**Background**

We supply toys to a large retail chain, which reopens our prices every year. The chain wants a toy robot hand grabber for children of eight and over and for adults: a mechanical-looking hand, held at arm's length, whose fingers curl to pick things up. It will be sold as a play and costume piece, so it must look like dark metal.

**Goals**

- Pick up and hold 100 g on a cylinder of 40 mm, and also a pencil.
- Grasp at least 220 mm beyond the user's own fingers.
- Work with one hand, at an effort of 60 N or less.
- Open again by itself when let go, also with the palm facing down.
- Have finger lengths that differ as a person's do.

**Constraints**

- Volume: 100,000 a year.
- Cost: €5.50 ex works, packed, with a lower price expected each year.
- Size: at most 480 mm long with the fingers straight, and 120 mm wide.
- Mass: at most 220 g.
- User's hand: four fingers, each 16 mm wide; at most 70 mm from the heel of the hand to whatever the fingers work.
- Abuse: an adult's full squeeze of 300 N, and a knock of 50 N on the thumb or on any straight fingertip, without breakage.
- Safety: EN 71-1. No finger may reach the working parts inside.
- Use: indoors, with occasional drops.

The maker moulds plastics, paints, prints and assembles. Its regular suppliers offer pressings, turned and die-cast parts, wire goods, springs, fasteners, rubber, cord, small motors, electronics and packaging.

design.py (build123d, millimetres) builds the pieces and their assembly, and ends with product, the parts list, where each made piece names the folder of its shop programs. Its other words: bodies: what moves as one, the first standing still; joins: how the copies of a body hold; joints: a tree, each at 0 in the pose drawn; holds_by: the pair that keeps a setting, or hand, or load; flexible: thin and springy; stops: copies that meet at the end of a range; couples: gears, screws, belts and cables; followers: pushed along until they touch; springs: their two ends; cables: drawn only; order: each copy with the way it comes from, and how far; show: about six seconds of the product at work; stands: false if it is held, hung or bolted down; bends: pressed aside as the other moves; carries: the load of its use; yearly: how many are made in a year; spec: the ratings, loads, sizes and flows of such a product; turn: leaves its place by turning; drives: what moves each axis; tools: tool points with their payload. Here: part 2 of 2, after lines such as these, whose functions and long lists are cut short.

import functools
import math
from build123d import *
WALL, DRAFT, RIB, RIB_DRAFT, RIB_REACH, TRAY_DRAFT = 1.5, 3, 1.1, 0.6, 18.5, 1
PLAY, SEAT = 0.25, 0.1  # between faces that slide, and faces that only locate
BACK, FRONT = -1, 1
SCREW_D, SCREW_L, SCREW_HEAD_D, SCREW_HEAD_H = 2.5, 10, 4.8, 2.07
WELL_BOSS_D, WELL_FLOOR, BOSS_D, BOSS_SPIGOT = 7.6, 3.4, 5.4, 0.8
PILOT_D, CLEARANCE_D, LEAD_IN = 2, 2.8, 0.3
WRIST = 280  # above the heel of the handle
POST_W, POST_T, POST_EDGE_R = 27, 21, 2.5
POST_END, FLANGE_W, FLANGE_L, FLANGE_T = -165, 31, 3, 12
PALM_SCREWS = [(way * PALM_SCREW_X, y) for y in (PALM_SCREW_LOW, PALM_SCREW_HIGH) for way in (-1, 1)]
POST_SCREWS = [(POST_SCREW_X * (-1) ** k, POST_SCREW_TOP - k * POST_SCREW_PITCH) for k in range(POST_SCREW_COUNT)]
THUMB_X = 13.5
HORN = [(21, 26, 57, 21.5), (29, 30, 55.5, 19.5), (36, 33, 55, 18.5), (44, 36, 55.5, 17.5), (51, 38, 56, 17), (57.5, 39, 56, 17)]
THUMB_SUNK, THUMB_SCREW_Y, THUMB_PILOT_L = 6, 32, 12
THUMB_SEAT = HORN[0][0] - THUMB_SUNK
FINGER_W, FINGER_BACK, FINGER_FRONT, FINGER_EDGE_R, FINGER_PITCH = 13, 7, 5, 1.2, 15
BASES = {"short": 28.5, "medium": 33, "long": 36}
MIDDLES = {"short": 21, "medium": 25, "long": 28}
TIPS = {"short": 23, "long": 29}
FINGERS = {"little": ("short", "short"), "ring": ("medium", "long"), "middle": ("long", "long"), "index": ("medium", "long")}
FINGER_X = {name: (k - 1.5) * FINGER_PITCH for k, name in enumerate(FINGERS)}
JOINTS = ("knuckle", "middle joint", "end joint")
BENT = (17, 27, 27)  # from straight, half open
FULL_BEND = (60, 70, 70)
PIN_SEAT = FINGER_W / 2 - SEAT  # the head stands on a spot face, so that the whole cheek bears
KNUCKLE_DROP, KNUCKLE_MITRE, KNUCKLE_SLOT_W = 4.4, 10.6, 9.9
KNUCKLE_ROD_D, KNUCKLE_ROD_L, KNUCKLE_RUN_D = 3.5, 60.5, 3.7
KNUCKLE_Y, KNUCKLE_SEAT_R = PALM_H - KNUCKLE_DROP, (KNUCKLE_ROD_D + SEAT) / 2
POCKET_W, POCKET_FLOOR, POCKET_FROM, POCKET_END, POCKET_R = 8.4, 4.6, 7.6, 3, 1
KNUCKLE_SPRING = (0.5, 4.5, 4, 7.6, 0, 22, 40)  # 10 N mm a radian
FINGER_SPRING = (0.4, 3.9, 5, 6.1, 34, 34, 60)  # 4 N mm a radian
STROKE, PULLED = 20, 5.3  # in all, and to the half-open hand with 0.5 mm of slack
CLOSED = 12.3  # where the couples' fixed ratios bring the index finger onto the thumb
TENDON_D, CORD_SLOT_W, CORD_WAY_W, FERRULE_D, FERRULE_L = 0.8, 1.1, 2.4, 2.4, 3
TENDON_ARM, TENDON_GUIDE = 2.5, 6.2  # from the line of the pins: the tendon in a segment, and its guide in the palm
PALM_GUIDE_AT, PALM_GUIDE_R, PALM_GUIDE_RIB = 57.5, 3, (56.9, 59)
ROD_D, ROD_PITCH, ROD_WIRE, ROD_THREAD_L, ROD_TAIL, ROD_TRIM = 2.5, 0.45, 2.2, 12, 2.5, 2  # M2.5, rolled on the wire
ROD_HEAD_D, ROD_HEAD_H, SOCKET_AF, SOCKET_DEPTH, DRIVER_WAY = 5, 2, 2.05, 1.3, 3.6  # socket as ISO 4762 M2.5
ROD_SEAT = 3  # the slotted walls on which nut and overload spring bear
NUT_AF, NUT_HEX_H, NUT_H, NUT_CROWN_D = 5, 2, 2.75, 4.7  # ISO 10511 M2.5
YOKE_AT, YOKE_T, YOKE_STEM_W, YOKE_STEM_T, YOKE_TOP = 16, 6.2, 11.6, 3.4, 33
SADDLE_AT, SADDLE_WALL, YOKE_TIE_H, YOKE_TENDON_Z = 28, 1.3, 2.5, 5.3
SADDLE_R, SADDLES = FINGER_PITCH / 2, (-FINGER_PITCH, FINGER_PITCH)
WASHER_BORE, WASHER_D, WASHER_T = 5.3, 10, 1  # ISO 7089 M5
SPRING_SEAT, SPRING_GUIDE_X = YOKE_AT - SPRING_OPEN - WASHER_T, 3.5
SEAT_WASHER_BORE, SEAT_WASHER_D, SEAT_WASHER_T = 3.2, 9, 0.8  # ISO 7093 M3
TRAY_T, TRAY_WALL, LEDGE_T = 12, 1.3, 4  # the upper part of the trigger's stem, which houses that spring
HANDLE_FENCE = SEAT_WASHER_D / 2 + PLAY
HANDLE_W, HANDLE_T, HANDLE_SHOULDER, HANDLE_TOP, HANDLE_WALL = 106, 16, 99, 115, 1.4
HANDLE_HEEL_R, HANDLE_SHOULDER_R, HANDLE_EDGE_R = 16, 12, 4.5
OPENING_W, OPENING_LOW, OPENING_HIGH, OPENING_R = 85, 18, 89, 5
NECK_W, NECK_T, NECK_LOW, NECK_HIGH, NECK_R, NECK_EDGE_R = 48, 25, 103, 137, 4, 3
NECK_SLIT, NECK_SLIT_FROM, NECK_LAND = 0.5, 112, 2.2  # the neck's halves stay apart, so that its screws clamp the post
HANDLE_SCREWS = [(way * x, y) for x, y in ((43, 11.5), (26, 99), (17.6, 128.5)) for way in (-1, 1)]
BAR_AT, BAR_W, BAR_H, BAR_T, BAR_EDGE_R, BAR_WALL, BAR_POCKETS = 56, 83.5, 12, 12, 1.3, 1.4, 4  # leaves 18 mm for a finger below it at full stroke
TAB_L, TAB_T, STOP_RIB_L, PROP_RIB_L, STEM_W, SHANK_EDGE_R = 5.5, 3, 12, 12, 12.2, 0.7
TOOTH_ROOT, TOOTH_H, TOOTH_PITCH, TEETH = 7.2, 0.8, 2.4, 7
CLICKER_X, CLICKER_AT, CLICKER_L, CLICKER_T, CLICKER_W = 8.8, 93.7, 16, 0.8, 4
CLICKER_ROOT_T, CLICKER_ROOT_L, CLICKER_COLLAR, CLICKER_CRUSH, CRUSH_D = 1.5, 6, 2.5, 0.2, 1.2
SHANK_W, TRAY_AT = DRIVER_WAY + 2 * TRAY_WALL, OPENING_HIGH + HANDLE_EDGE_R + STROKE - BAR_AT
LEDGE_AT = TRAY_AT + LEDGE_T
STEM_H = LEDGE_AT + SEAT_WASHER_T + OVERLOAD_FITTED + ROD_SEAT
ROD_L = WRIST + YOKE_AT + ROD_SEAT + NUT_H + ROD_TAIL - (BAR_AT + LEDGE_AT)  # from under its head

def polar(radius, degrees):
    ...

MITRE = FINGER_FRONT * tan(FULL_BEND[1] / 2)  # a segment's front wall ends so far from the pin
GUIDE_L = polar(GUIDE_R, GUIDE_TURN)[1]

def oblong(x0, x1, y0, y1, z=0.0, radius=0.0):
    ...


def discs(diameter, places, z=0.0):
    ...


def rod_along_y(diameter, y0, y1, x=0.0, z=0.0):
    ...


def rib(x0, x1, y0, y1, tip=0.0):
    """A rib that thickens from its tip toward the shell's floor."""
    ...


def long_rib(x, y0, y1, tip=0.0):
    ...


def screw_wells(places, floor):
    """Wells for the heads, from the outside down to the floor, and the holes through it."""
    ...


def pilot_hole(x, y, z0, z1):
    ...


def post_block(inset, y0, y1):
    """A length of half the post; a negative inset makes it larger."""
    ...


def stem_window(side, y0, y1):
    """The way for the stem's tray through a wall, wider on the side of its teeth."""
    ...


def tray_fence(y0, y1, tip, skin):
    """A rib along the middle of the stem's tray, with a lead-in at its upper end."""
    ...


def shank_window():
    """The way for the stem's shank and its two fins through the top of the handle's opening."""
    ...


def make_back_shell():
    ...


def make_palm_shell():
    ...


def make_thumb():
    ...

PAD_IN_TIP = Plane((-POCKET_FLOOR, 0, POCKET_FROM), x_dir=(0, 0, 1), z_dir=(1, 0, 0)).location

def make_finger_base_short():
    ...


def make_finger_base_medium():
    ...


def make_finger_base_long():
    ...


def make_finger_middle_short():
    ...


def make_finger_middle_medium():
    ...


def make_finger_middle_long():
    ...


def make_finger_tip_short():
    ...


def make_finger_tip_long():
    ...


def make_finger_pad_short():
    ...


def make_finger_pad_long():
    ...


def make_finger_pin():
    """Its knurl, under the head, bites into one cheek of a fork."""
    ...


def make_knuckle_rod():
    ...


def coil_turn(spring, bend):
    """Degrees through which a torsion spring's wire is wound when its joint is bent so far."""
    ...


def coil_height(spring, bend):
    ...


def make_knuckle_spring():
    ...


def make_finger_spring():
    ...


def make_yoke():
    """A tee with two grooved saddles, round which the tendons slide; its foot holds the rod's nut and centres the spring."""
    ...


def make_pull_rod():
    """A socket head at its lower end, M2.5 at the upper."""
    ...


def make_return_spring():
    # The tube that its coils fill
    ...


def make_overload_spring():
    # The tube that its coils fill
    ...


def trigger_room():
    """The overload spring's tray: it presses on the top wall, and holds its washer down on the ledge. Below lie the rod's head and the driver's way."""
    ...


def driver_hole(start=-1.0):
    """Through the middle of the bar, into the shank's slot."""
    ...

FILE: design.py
def shank_rib(width, thickness, radius):
    """Half of the shank, or of its fins; the long edges are rounded, since they lie between two fingers."""
    with BuildPart() as part:
        extrude(oblong(-width / 2, width / 2, BAR_H - BAR_WALL, TRAY_AT + 1), thickness / 2, taper=TRAY_DRAFT)
        fillet(part.edges().filter_by(Axis.Y).group_by(Axis.Z)[-1], radius)
    return part.part


def make_trigger_bar():
    """The bar that the user's fingers pull, with a tab in each rail of the handle. Its stem is a finned shank under a toothed tray."""
    pitch = (BAR_W - SHANK_W) / BAR_POCKETS
    first = CLICKER_AT + CLICKER_L - (BAR_AT - PULLED) - TOOTH_PITCH / 2
    with BuildPart() as bar:
        extrude(oblong(-BAR_W / 2, BAR_W / 2, 0, BAR_H, 0, 3), BAR_T / 2, taper=TRAY_DRAFT)
        fillet(bar.edges().group_by(Axis.Z)[-1], BAR_EDGE_R)
        extrude(oblong(-STEM_W / 2, STEM_W / 2, TRAY_AT, STEM_H, 0, 1), TRAY_T / 2, taper=TRAY_DRAFT)
        add(shank_rib(SHANK_W, TRAY_T, SHANK_EDGE_R))
        add(shank_rib(STEM_W, TAB_T, BAR_EDGE_R))
        for way in (-1, 1):
            extrude(oblong(way * (BAR_W / 2 - 3), way * (BAR_W / 2 + TAB_L), 0, BAR_H), TAB_T / 2)
        with BuildSketch():
            add(oblong(0, TOOTH_ROOT, first - TOOTH_PITCH / 2, first + (TEETH - 0.5) * TOOTH_PITCH))
            with Locations(*[(TOOTH_ROOT, first + k * TOOTH_PITCH) for k in range(TEETH)]):
                Trapezoid(0.9 * TOOTH_PITCH, TOOTH_H, 45, rotation=-90, align=(Align.CENTER, Align.MIN))
        extrude(amount=TAB_T / 2)
        with BuildSketch(Plane.XY.offset(BAR_WALL / 2)):
            with Locations(*[(way * (BAR_W + SHANK_W - 2 * BAR_WALL) / 4, BAR_H / 2) for way in (-1, 1)]), GridLocations(pitch, 0, BAR_POCKETS // 2, 1):
                RectangleRounded(pitch - BAR_WALL, BAR_H - 2 * BAR_WALL - 2 * SEAT, 1)
        extrude(amount=BAR_T / 2, taper=-RIB_DRAFT, mode=Mode.SUBTRACT)
        mirror(about=Plane.XY)
        add(trigger_room(), mode=Mode.SUBTRACT)
        add(driver_hole(), mode=Mode.SUBTRACT)
    return bar.part


def make_clicker():
    """A tongue whose nose rides over the stem's teeth; it clicks, and holds nothing."""
    nose = CLICKER_X - TOOTH_ROOT - 2 * SEAT
    with BuildPart() as clicker:
        extrude(oblong(0, CLICKER_ROOT_T, 0, CLICKER_ROOT_L), HANDLE_T / 2 - HANDLE_WALL - SEAT, taper=RIB_DRAFT)
        with BuildSketch():
            add(oblong(0, CLICKER_T, CLICKER_ROOT_L / 2, CLICKER_L + nose + SEAT))
            with Locations((0, CLICKER_L)):
                Trapezoid(2 * (nose + SEAT), nose, 45, rotation=90, align=(Align.CENTER, Align.MIN))
        extrude(amount=CLICKER_W / 2)
        mirror(about=Plane.XY)
        crush = [(CLICKER_ROOT_T + CLICKER_CRUSH - CRUSH_D / 2, y) for y in (CRUSH_D, CLICKER_ROOT_L - CRUSH_D)]
        extrude(discs(CRUSH_D, crush), HANDLE_WALL + 1 - HANDLE_T / 2, taper=RIB_DRAFT)  # they wedge its root in the handle's back half
    return clicker.part


# ---- Handle
def handle_outline(inset):
    half = HANDLE_W / 2
    with BuildSketch() as outline:
        Polygon((-half, 0), (half, 0), (half, HANDLE_SHOULDER), (POST_W / 2, HANDLE_TOP), (-POST_W / 2, HANDLE_TOP), (-half, HANDLE_SHOULDER), align=None)
        fillet(outline.vertices().group_by(Axis.Y)[0], HANDLE_HEEL_R)
        fillet([v for v in outline.vertices() if v.Y == HANDLE_SHOULDER], HANDLE_SHOULDER_R)
        if inset:
            offset(amount=-inset, kind=Kind.INTERSECTION)
    return outline.sketch


def neck_block(inset):
    with BuildPart() as neck:
        extrude(oblong(inset - NECK_W / 2, NECK_W / 2 - inset, NECK_LOW + inset, NECK_HIGH - inset, 0, NECK_R - inset), NECK_T / 2 - inset, taper=DRAFT)
        fillet(neck.edges().group_by(Axis.Z)[-1], NECK_EDGE_R - inset)
    return neck.part


@functools.cache
def handle_skin(inset=0.0):
    """Half of the loop and its neck as a solid; with an inset, the room inside it."""
    with BuildPart() as skin:
        extrude(handle_outline(inset), HANDLE_T / 2 - inset, taper=DRAFT)
        opening = oblong(-OPENING_W / 2 - inset, OPENING_W / 2 + inset, OPENING_LOW - inset, OPENING_HIGH + inset, 0, OPENING_R + inset)
        extrude(opening, HANDLE_T, taper=-DRAFT, mode=Mode.SUBTRACT)
        fillet(skin.edges().group_by(Axis.Z)[-1], HANDLE_EDGE_R - inset)
        add(neck_block(inset))
    return skin.part


def handle_ribs(side):
    end = WRIST + POST_END
    boss = WELL_BOSS_D if side == BACK else BOSS_D
    gap = 0 if side == BACK else SEAT  # the back half grips the clicker's root, the front half only caps it
    root = (side * (CLICKER_X - gap), side * (CLICKER_X + CLICKER_ROOT_T + gap), CLICKER_AT - gap, CLICKER_AT + CLICKER_ROOT_L + gap)
    with BuildPart() as ribs:
        extrude(discs(boss, HANDLE_SCREWS), NECK_T, taper=-RIB_DRAFT)
        add(rib(-NECK_W / 2, NECK_W / 2, end - HANDLE_WALL, end - SEAT))  # the post's flange lies between these two
        add(rib(-NECK_W / 2, NECK_W / 2, end + FLANGE_L + SEAT, end + FLANGE_L + HANDLE_WALL))
        add(rib(-NECK_W / 2, NECK_W / 2, NECK_HIGH - NECK_LAND, NECK_HIGH))  # the upper one of those and this one grip the post
        add(rib(root[0] - side * RIB, root[1] + side * RIB, root[2] - RIB, root[3] + RIB, CLICKER_COLLAR))
        for way in (-1, 1):  # one props the post's end against the rod's pull, one takes the tab at the end of the stroke
            add(long_rib(way * (POST_W - WALL) / 2, end - PROP_RIB_L, end - HANDLE_WALL / 2))
            add(long_rib(way * (BAR_W / 2 + TAB_L - RIB / 2 - PLAY), BAR_AT - STROKE - STOP_RIB_L, BAR_AT - STROKE + LEAD_IN))
        for x, y in HANDLE_SCREWS[-2:]:  # ties the neck's bosses to its wall
            add(rib(x, math.copysign(NECK_W, x), y - 0.3 * boss, y + 0.3 * boss))
        add(handle_skin(HANDLE_WALL / 2), mode=Mode.INTERSECT)
        extrude(oblong(*root), HANDLE_T / 2, taper=RIB_DRAFT, mode=Mode.SUBTRACT)
    return ribs.part


def handle_half(side):
    end = WRIST + POST_END
    with BuildPart() as half:
        add(handle_skin())
        add(handle_skin(HANDLE_WALL), mode=Mode.SUBTRACT)
        add(handle_ribs(side))
        add(post_block(0, end + FLANGE_L / 2, NECK_HIGH + 1), mode=Mode.SUBTRACT)
        add(stem_window(side, end - 2 * HANDLE_WALL, end + 1), mode=Mode.SUBTRACT)
        add(shank_window(), mode=Mode.SUBTRACT)
        add(rod_along_y(DRIVER_WAY, -1, OPENING_LOW + 1), mode=Mode.SUBTRACT)
        gate = oblong(0, -side * POST_W / 2, end - 2 * HANDLE_WALL, end)
        extrude(gate, TAB_T / 2 + 1, mode=Mode.SUBTRACT)  # clears the gate marks on the post's end
        reach = BAR_W / 2 + TAB_L + 1
        extrude(oblong(-reach, reach, BAR_AT - STROKE, BAR_AT + BAR_H), TAB_T / 2 + PLAY, mode=Mode.SUBTRACT)  # its ends stop the stroke
    return half.part


def handle_wells():
    return screw_wells(HANDLE_SCREWS, BOSS_SPIGOT + WELL_FLOOR)


def make_handle_back():
    with BuildPart() as back:
        add(handle_half(BACK))
        extrude(oblong(-NECK_W, NECK_W, NECK_SLIT_FROM, NECK_HIGH + 1), NECK_SLIT, mode=Mode.SUBTRACT)
        for x, y in HANDLE_SCREWS:
            extrude(discs(BOSS_D + 2 * SEAT, [(x, y)]), BOSS_SPIGOT + NECK_SLIT * (y > NECK_SLIT_FROM), mode=Mode.SUBTRACT)
        add(handle_wells(), mode=Mode.SUBTRACT)
    return back.part


def make_handle_front():
    with BuildPart() as front:
        add(handle_half(FRONT))
        add(tray_fence(BAR_AT - STROKE + TRAY_AT, WRIST + POST_END - SEAT, HANDLE_FENCE, handle_skin()))
        extrude(discs(BOSS_D, HANDLE_SCREWS), -BOSS_SPIGOT, taper=2 * DRAFT)
        for x, y in HANDLE_SCREWS:
            add(pilot_hole(x, y, -BOSS_SPIGOT, (NECK_T if y > NECK_LOW else HANDLE_T) / 2 - HANDLE_WALL), mode=Mode.SUBTRACT)
    return front.part


# ---- Bought parts
def make_screw():
    point = 0.8 * SCREW_D
    with BuildPart() as screw:
        with BuildSketch(Plane.XZ):
            with BuildLine():
                Polyline((0, SCREW_HEAD_H), (0, -SCREW_L), (SCREW_D / 10, -SCREW_L), (SCREW_D / 2, point - SCREW_L), (SCREW_D / 2, 0), (SCREW_HEAD_D / 2, 0), (SCREW_HEAD_D / 2, 1.2))
                TangentArc((SCREW_HEAD_D / 2, 1.2), (SCREW_HEAD_D / 2 - SCREW_HEAD_H + 1.2, SCREW_HEAD_H), tangent=(0, 1))
                Line((SCREW_HEAD_D / 2 - SCREW_HEAD_H + 1.2, SCREW_HEAD_H), (0, SCREW_HEAD_H))
            make_face()
        revolve(axis=Axis.Z)
        with BuildSketch(Plane.XY.offset(SCREW_HEAD_H)):
            Rectangle(SCREW_D, SCREW_D / 4)
            Rectangle(SCREW_D / 4, SCREW_D)
        extrude(amount=-SCREW_HEAD_H / 2, mode=Mode.SUBTRACT)
    return screw.part


def ring(bore, outside, length):
    with BuildPart() as part:
        with BuildSketch():
            Circle(outside / 2)
            Circle(bore / 2, mode=Mode.SUBTRACT)
        extrude(amount=length)
    return part.part


def make_spring_washer():
    return ring(WASHER_BORE, WASHER_D, WASHER_T)


def make_overload_washer():
    return ring(SEAT_WASHER_BORE, SEAT_WASHER_D, SEAT_WASHER_T)


def make_adjusting_nut():
    with BuildPart() as nut:
        with BuildSketch():
            RegularPolygon(NUT_AF / 2, 6, major_radius=False)
        extrude(amount=NUT_HEX_H)
        extrude(discs(NUT_CROWN_D, [(0, 0)]), NUT_H)
        extrude(discs(ROD_D, [(0, 0)]), NUT_H, mode=Mode.SUBTRACT)
    return nut.part


def make_cord_ferrule():
    # Drawn round, without the crimp that closes it on its cord
    return ring(TENDON_D, FERRULE_D, FERRULE_L)


# ---- Places in the product
def at_height(z, side=FRONT):
    """Stands a piece that is drawn along Y upright, with its Z toward the palm side or the back."""
    return Pos(0, 0, z) * Plane.YZ.location * Rot(0, 0 if side == FRONT else 180, 0)


def finger_places(name):
    size = FINGERS[name][0]
    base = Pos(0, FINGER_X[name], WRIST + KNUCKLE_Y) * Rot(0, BENT[0], 0)
    middle = base * Pos(0, 0, BASES[size]) * Rot(0, BENT[1], 0)
    return base, middle, middle * Pos(0, 0, MIDDLES[size]) * Rot(0, BENT[2], 0)


def spring_place(name, n):
    """Centres a torsion spring in the slot of joint n, with its legs toward the back."""
    spring = FINGER_SPRING if n else KNUCKLE_SPRING
    coil = Plane((0, -coil_height(spring, BENT[n]) / 2, 0), x_dir=(-1, 0, 0), z_dir=(0, 1, 0))
    return PLACES[name][n] * Rot(0, spring[4] - BENT[n], 0) * coil.location


PLACES = {name: finger_places(name) for name in FINGERS}
YOKE_Z, BAR_Z = WRIST + YOKE_AT - PULLED, BAR_AT - PULLED
FERRULE_IN_TIP = POCKET_FROM + SEAT / 2

if __name__ == "__main__":
    screw, pin, ferrule = make_screw(), make_finger_pin(), make_cord_ferrule()
    knuckle_spring, finger_spring = make_knuckle_spring(), make_finger_spring()
    base_medium, middle_medium, tip_long, pad_long = make_finger_base_medium(), make_finger_middle_medium(), make_finger_tip_long(), make_finger_pad_long()
    assembly = Compound(children=[
        at_height(WRIST, BACK) * make_back_shell(),  # Back shell-1
        at_height(WRIST) * make_palm_shell(),  # Palm shell-1
        at_height(WRIST) * make_thumb(),  # Thumb-1
        PLACES["little"][0] * make_finger_base_short(),  # Finger base short-1
        *[PLACES[name][0] * base_medium for name in ("ring", "index")],  # Finger base medium
        PLACES["middle"][0] * make_finger_base_long(),  # Finger base long-1
        PLACES["little"][1] * make_finger_middle_short(),  # Finger middle short-1
        *[PLACES[name][1] * middle_medium for name in ("ring", "index")],  # Finger middle medium
        PLACES["middle"][1] * make_finger_middle_long(),  # Finger middle long-1
        PLACES["little"][2] * make_finger_tip_short(),  # Finger tip short-1
        *[PLACES[name][2] * tip_long for name in ("ring", "middle", "index")],  # Finger tip long
        PLACES["little"][2] * PAD_IN_TIP * make_finger_pad_short(),  # Finger pad short-1
        *[PLACES[name][2] * PAD_IN_TIP * pad_long for name in ("ring", "middle", "index")],  # Finger pad long
        *[PLACES[name][k] * Pos(0, PIN_SEAT, 0) * Rot(-90, 0, 0) * pin for name in FINGERS for k in (1, 2)],  # Finger pin
        Pos(0, KNUCKLE_ROD_L / 2, WRIST + KNUCKLE_Y) * Rot(90, 0, 0) * make_knuckle_rod(),  # Knuckle rod-1
        *[spring_place(name, 0) * knuckle_spring for name in FINGERS],  # Knuckle spring
        *[spring_place(name, k) * finger_spring for name in FINGERS for k in (1, 2)],  # Finger spring
        *[PLACES[name][2] * Pos(TENDON_ARM, 0, FERRULE_IN_TIP) * ferrule for name in FINGERS],  # Cord ferrule
        at_height(YOKE_Z) * make_yoke(),  # Yoke-1
        Pos(0, 0, BAR_Z + LEDGE_AT) * make_pull_rod(),  # Pull rod-1
        Pos(0, 0, WRIST + SPRING_SEAT + WASHER_T) * make_return_spring(),  # Return spring-1
        Pos(0, 0, WRIST + SPRING_SEAT) * make_spring_washer(),  # Spring washer-1
        Pos(0, 0, BAR_Z + LEDGE_AT + SEAT_WASHER_T) * make_overload_spring(),  # Overload spring-1
        Pos(0, 0, BAR_Z + LEDGE_AT) * make_overload_washer(),  # Overload washer-1
        Pos(0, 0, YOKE_Z + ROD_SEAT) * make_adjusting_nut(),  # Adjusting nut-1
        at_height(0, BACK) * make_handle_back(),  # Handle back-1
        at_height(0) * make_handle_front(),  # Handle front-1
        at_height(BAR_Z) * make_trigger_bar(),  # Trigger bar-1
        at_height(CLICKER_AT) * Pos(CLICKER_X, 0, 0) * make_clicker(),  # Clicker-1
        *[at_height(WRIST, BACK) * Pos(-x, y, WELL_FLOOR) * screw for x, y in PALM_SCREWS + POST_SCREWS],  # Screw
        *[at_height(0, BACK) * Pos(-x, y, BOSS_SPIGOT + WELL_FLOOR) * screw for x, y in HANDLE_SCREWS],  # Screw
        at_height(WRIST, BACK) * Pos(-THUMB_X, THUMB_SCREW_Y, WALL - THUMB_SEAT) * screw,  # Screw-14
    ])


# ---- The product
def point(place, x=0.0, z=0.0):
    return [round(v, 3) for v in (place * Pos(x, 0, z)).position]


def heading(place, x=0.0, z=0.0):
    return [round(v, 4) for v in (place * Pos(x, 0, z)).position - place.position]


def copy_of(kind, finger):
    """The name of one finger's base, middle, tip or pad."""
    column = kind in ("tip", "pad")
    size = FINGERS[finger][column]
    return f"Finger {kind} {size}-{[name for name in FINGERS if FINGERS[name][column] == size].index(finger) + 1}"


def moulded(name, material, finish):
    return {name: {"folder": name.lower().replace(" ", "_"), "material": material, "finish": finish}}


def tendon(finger, way):
    """One leg of a tendon loop, from the yoke up to its ferrule in the fingertip (1) or the other way (-1)."""
    size, x, run = FINGERS[finger][0], FINGER_X[finger], [0, 0, way]
    crown = MITRE + GUIDE_L
    stations = (KNUCKLE_MITRE + GUIDE_L, BASES[size] - crown), (crown, MIDDLES[size] - crown), (crown, FERRULE_IN_TIP + FERRULE_L)
    return [["pull", [YOKE_TENDON_Z, x, YOKE_Z + SADDLE_AT], run],
            ["pull", [YOKE_TENDON_Z, x, YOKE_Z + YOKE_TOP], run],
            ["frame", [TENDON_GUIDE - TENDON_D / 2 - SEAT, x, WRIST + PALM_GUIDE_AT], run],
            *[[f"{finger} {kind}", point(place, TENDON_ARM, z), heading(place, z=way)] for kind, place, zs in zip(KINDS, PLACES[finger], stations) for z in zs]][::way]


def bight(x):
    """The half turn of a tendon loop round its saddle."""
    turns = [(polar(SADDLE_R, turn), polar(1, turn + 90)) for turn in (225, 270, 315)]
    return [["pull", [YOKE_TENDON_Z, round(x + y, 3), round(YOKE_Z + SADDLE_AT + z, 3)], [0, *[round(v, 4) for v in run]]] for (y, z), run in turns]


def spring_copy(finger, n):
    k = list(FINGERS).index(finger)
    return f"Finger spring-{2 * k + n}" if n else f"Knuckle spring-{k + 1}"


def spring_legs(finger, n):
    """The tips of a torsion spring's two legs, each on its body."""
    spring = FINGER_SPRING if n else KNUCKLE_SPRING
    _, mean, _, leg = spring[:4]
    far = Pos(0, 0, coil_height(spring, BENT[n])) * Rot(0, 0, coil_turn(spring, BENT[n])) * Pos(mean / 2, leg, 0)
    return {"from": [f"{finger} {KINDS[n - 1]}" if n else "frame", point(spring_place(finger, n) * Pos(mean / 2, -leg, 0))],
            "to": [f"{finger} {KINDS[n]}", point(spring_place(finger, n) * far)]}


def finger_steps(k, finger):
    """From the tip down: each spring is dropped into its tongue's slot, and the next segment is pinned on."""
    base, middle, end = PLACES[finger]
    return [{"put": [copy_of("tip", finger)]},
            {"put": [spring_copy(finger, 2)], "from": heading(end, z=-1), "travel": 15},
            {"put": [copy_of("middle", finger)], "from": heading(middle, z=-1), "travel": 20},
            {"put": [f"Finger pin-{2 * k + 2}"], "from": [0, 1, 0], "travel": 15},
            {"put": [spring_copy(finger, 1)], "from": heading(middle, z=-1), "travel": 15},
            {"put": [copy_of("base", finger)], "from": heading(base, z=-1), "travel": 20},
            {"put": [f"Finger pin-{2 * k + 1}"], "from": [0, 1, 0], "travel": 15},
            {"put": [spring_copy(finger, 0)], "from": heading(base, z=-1), "travel": 15}]


KINDS = ("base", "middle", "tip")
PAIRS = (("little", "ring"), ("middle", "index"))
UP, DOWN, PALM_SIDE, BACK_SIDE = [0, 0, 1], [0, 0, -1], [1, 0, 0], [-1, 0, 0]
SHELL_PAINT, FINGER_PAINT = "#56534f paint", "#68676a paint"

product = {
    "name": "Toy robot hand grabber",
    "yearly": 100000,
    "pieces": {
        **{k: v for name in ("Back shell", "Palm shell", "Thumb", "Handle back", "Handle front") for k, v in moulded(name, "ABS", SHELL_PAINT).items()},
        **{k: v for kind, sizes in zip(KINDS, (BASES, MIDDLES, TIPS)) for size in sizes for k, v in moulded(f"Finger {kind} {size}", "ABS", FINGER_PAINT).items()},
        **moulded("Finger pad short", "TPE", "#3c3b3a plastic"),
        **moulded("Finger pad long", "TPE", "#3c3b3a plastic"),
        **moulded("Trigger bar", "ABS", "#3c3b3a plastic"),
        **moulded("Yoke", "acetal (POM)", "white plastic"),
        "Clicker": {"folder": "clicker", "material": "acetal (POM)", "finish": "white plastic", "flexible": True},
        "Finger pin": {"folder": "finger_pin", "material": "cold-heading steel C10C", "finish": "zinc steel"},
        "Knuckle rod": {"folder": "knuckle_rod", "material": "steel C45", "finish": "zinc steel"},
        "Pull rod": {"folder": "pull_rod", "material": "cold-heading steel C10C", "finish": "zinc steel",
                     "threads": [{"male": True, "d": ROD_D, "pitch": ROD_PITCH, "from": [0, 0, ROD_L - ROD_THREAD_L], "to": [0, 0, ROD_L]}]},
        "Return spring": {"folder": "return_spring", "material": "spring steel", "finish": "steel"},
        **{name: {"folder": name.lower().replace(" ", "_"), "material": "spring steel", "finish": "steel"} for name in ("Overload spring", "Knuckle spring", "Finger spring")},
        "Spring washer": {"bought": "ISO7089 M5"},
        "Overload washer": {"bought": "large or penny washer ISO7093 M3, 9 x 0.8, zinc steel", "material": "mild steel S235", "finish": "zinc steel", "grams": 0.35},
        "Adjusting nut": {"bought": "ISO10511 M2.5"},
        "Screw": {"bought": f"TAPPING {SCREW_D}x{SCREW_L}", "finish": "blackened steel"},
        "Cord ferrule": {"bought": "crimp ferrule 2.4 x 3 for cord of 0.8 mm", "material": "brass C260", "finish": "brass", "grams": 0.1},
    },
    "bodies": {
        "frame": ["Back shell-1"],
        "grip": ["Trigger bar-1", "Overload spring-1"],
        "pull": ["Pull rod-1", "Yoke-1", "Overload washer-1", "Adjusting nut-1"],
        **{f"{finger} {kind}": copies for k, finger in enumerate(FINGERS) for kind, copies in (
            ("base", [copy_of("base", finger), f"Finger pin-{2 * k + 1}", spring_copy(finger, 0)]),
            ("middle", [copy_of("middle", finger), f"Finger pin-{2 * k + 2}", spring_copy(finger, 1)]),
            ("tip", [copy_of("tip", finger), copy_of("pad", finger), f"Cord ferrule-{k + 1}", spring_copy(finger, 2)]))},
    },
    "joins": [
        ["Clicker-1", "Handle back-1", "press"],
        *[[f"Finger pin-{2 * k + 1 + n}", copy_of(KINDS[n], finger), "press"] for k, finger in enumerate(FINGERS) for n in (0, 1)],
        *[[copy_of("pad", finger), copy_of("tip", finger), "snap"] for finger in FINGERS],
    ],
    "joints": [
        {"name": "grip", "type": "slide", "on": "frame", "moves": "grip", "at": [0, 0, BAR_Z + BAR_H / 2], "axis": DOWN, "range": [-PULLED, STROKE - PULLED], "holds_by": "hand"},
        {"name": "pull", "type": "slide", "on": "frame", "moves": "pull", "at": [0, 0, YOKE_Z], "axis": DOWN, "range": [-PULLED, CLOSED - PULLED]},
        *[{"name": f"{finger} {JOINTS[n]}", "type": "hinge", "on": f"{finger} {KINDS[n - 1]}" if n else "frame", "moves": f"{finger} {KINDS[n]}",
           "at": point(PLACES[finger][n]), "axis": [0, 1, 0], "range": [-BENT[n], FULL_BEND[n] - BENT[n]]} for finger in FINGERS for n in range(3)],
    ],
    "stops": [
        *[{"joint": "grip", "at": at, "between": ["Trigger bar-1", "Handle back-1"]} for at in (-PULLED, STROKE - PULLED)],
        {"joint": "pull", "at": CLOSED - PULLED, "between": [copy_of("tip", "index"), "Thumb-1"]},
        *[{"joint": f"{finger} {JOINTS[n]}", "at": bend - BENT[n], "between": [copy_of(KINDS[n], finger), copy_of(KINDS[n - 1], finger) if n else shell_copy]}
          for finger in FINGERS for n in range(3) for bend, shell_copy in ((0, "Back shell-1"), (FULL_BEND[n], "Palm shell-1"))],
    ],
    "followers": [{"joint": "pull", "between": ["Overload washer-1", "Trigger bar-1"], "toward": 1}],
    # A finger's three joints share one tendon's pull by their springs, and yield to what they meet.
    "couples": [{"follows": f"{finger} {JOINTS[n]}", "drive": "pull", "ratio": BENT[n] / PULLED, "cable": True}
                for finger in FINGERS for n in range(3)],
    "bends": [["Clicker-1", "Trigger bar-1"]],
    "springs": [
        {"copy": "Return spring-1", "from": ["frame", [0, 0, WRIST + SPRING_SEAT + WASHER_T]], "to": ["pull", [0, 0, YOKE_Z]]},
        {"copy": "Overload spring-1", "from": ["pull", [0, 0, BAR_Z + LEDGE_AT + SEAT_WASHER_T]], "to": ["grip", [0, 0, BAR_Z + STEM_H - ROD_SEAT]]},
        *[{"copy": spring_copy(finger, n), **spring_legs(finger, n)} for finger in FINGERS for n in range(3)],
    ],
    # Nothing is electric. Each pair of fingers has one tendon of UHMWPE braid (600 N), which runs from one fingertip round
    # a saddle of the yoke to the other. It comes cut to length with bare, heat-stiffened ends. Once it is threaded, each end
    # gets its ferrule, is melted to a ball behind it, and is tried at 100 N
    "cables": [{"d": TENDON_D, "finish": "black plastic", "through": [*tendon(first, -1), *bight(x), *tendon(second, 1)]} for (first, second), x in zip(PAIRS, SADDLES)],

    "order": [
        *[{"group": f"{finger} finger", "steps": finger_steps(k, finger)} for k, finger in enumerate(FINGERS)],
        {"group": "fingers", "steps": [
            {"put": ["Knuckle rod-1"]},
            *[{"put": [f"@{finger} finger"], "from": [0, -1, 0], "travel": KNUCKLE_ROD_L + FINGER_W} for finger in reversed(FINGERS)],
            # A wire draws each end of a bare tendon up through its pinned finger and the anchor wall, and out of the open pocket.
            # There the ferrule is crimped on, and is pulled back onto the spine. The pads go in last.
            *[{"put": [f"Cord ferrule-{k + 1}"], "from": heading(PLACES[finger][2], x=1), "travel": 12} for k, finger in enumerate(FINGERS)],
            *[{"put": [copy_of("pad", finger)], "from": heading(PLACES[finger][2], x=1), "travel": 12} for finger in FINGERS]]},
        {"group": "pull", "steps": [
            {"put": ["Pull rod-1"]},
            *[{"put": [name], "from": UP, "travel": ROD_L} for name in ("Overload washer-1", "Overload spring-1", "Spring washer-1", "Return spring-1")],
            {"put": ["Adjusting nut-1"], "from": UP, "travel": 15},
            {"put": ["Trigger bar-1"], "from": BACK_SIDE, "travel": 15},
            {"put": ["Yoke-1"], "from": BACK_SIDE, "travel": 15}]},
        {"group": "palm", "steps": [
            {"put": ["Palm shell-1"]},
            {"put": ["Thumb-1"], "from": PALM_SIDE, "travel": 10},
            {"put": ["Screw-14"], "from": BACK_SIDE, "travel": 25}]},
        {"put": ["Handle back-1"]},
        {"put": ["Back shell-1"], "from": PALM_SIDE, "travel": 25},
        {"put": ["@pull"], "from": PALM_SIDE, "travel": 20},
        # The fingers go in curled, so that their heels pass over the hooks. Each tendon's bight is laid in the groove of its
        # saddle, and tucked under the lip; let go, the fingers swing up and draw it taut.
        {"put": ["@fingers"], "turn": {"at": [0, 0, WRIST + KNUCKLE_Y], "axis": [0, 1, 0], "angle": FULL_BEND[0] / 2}, "from": PALM_SIDE, "travel": 20},
        {"put": ["@palm"], "from": PALM_SIDE, "travel": 80},
        {"put": ["Clicker-1"], "from": PALM_SIDE, "travel": 20},
        {"put": ["Handle front-1"], "from": PALM_SIDE, "travel": 25},
        {"put": [f"Screw-{k}" for k in range(1, 14)], "from": BACK_SIDE, "travel": 25},
        # Last, through the heel, the rod is turned in until the fingers stir, and back by one turn.
    ],
    "show": [{"move": {"grip": to}, "seconds": seconds} for to, seconds in ((-PULLED, 0.8), (STROKE - PULLED, 1.6), (-PULLED, 1.2), (STROKE - PULLED, 1.2), (0, 1.2))],
    "tools": [{"on": "Thumb-1", "at": [HORN[3][0], THUMB_X, WRIST + HORN[3][2]], "payload_kg": 0.1}],
    "drives": [],  # the user's hand is the only power
    "carries": [{"on": ["Thumb-1"], "newtons": 1}],
    "stands": False,
    "spec": {
        "grams": 185,
        "use": "toy, held",
        "work": [{"drive": "grip", "by": "hand", "out": "middle knuckle", "travel": 39, "newtons": 60}],  # N mm, with a squeeze of 60 N shared by four fingers
        "loads": [{"joint": "grip", "newtons": 300},  # an adult's full squeeze
                  {"on": "Thumb-1", "newtons": 50, "way": DOWN, "at": [HORN[-1][0], THUMB_X, WRIST + HORN[-1][2]]},  # a knock
                  # A knock on a finger folds it back against the overload spring, until its straight stops carry it.
                  {"on": copy_of("tip", "middle"), "newtons": 50, "way": heading(PLACES["middle"][2], x=-1), "at": point(PLACES["middle"][2], z=TIPS["long"] - 1)}],
    },
}
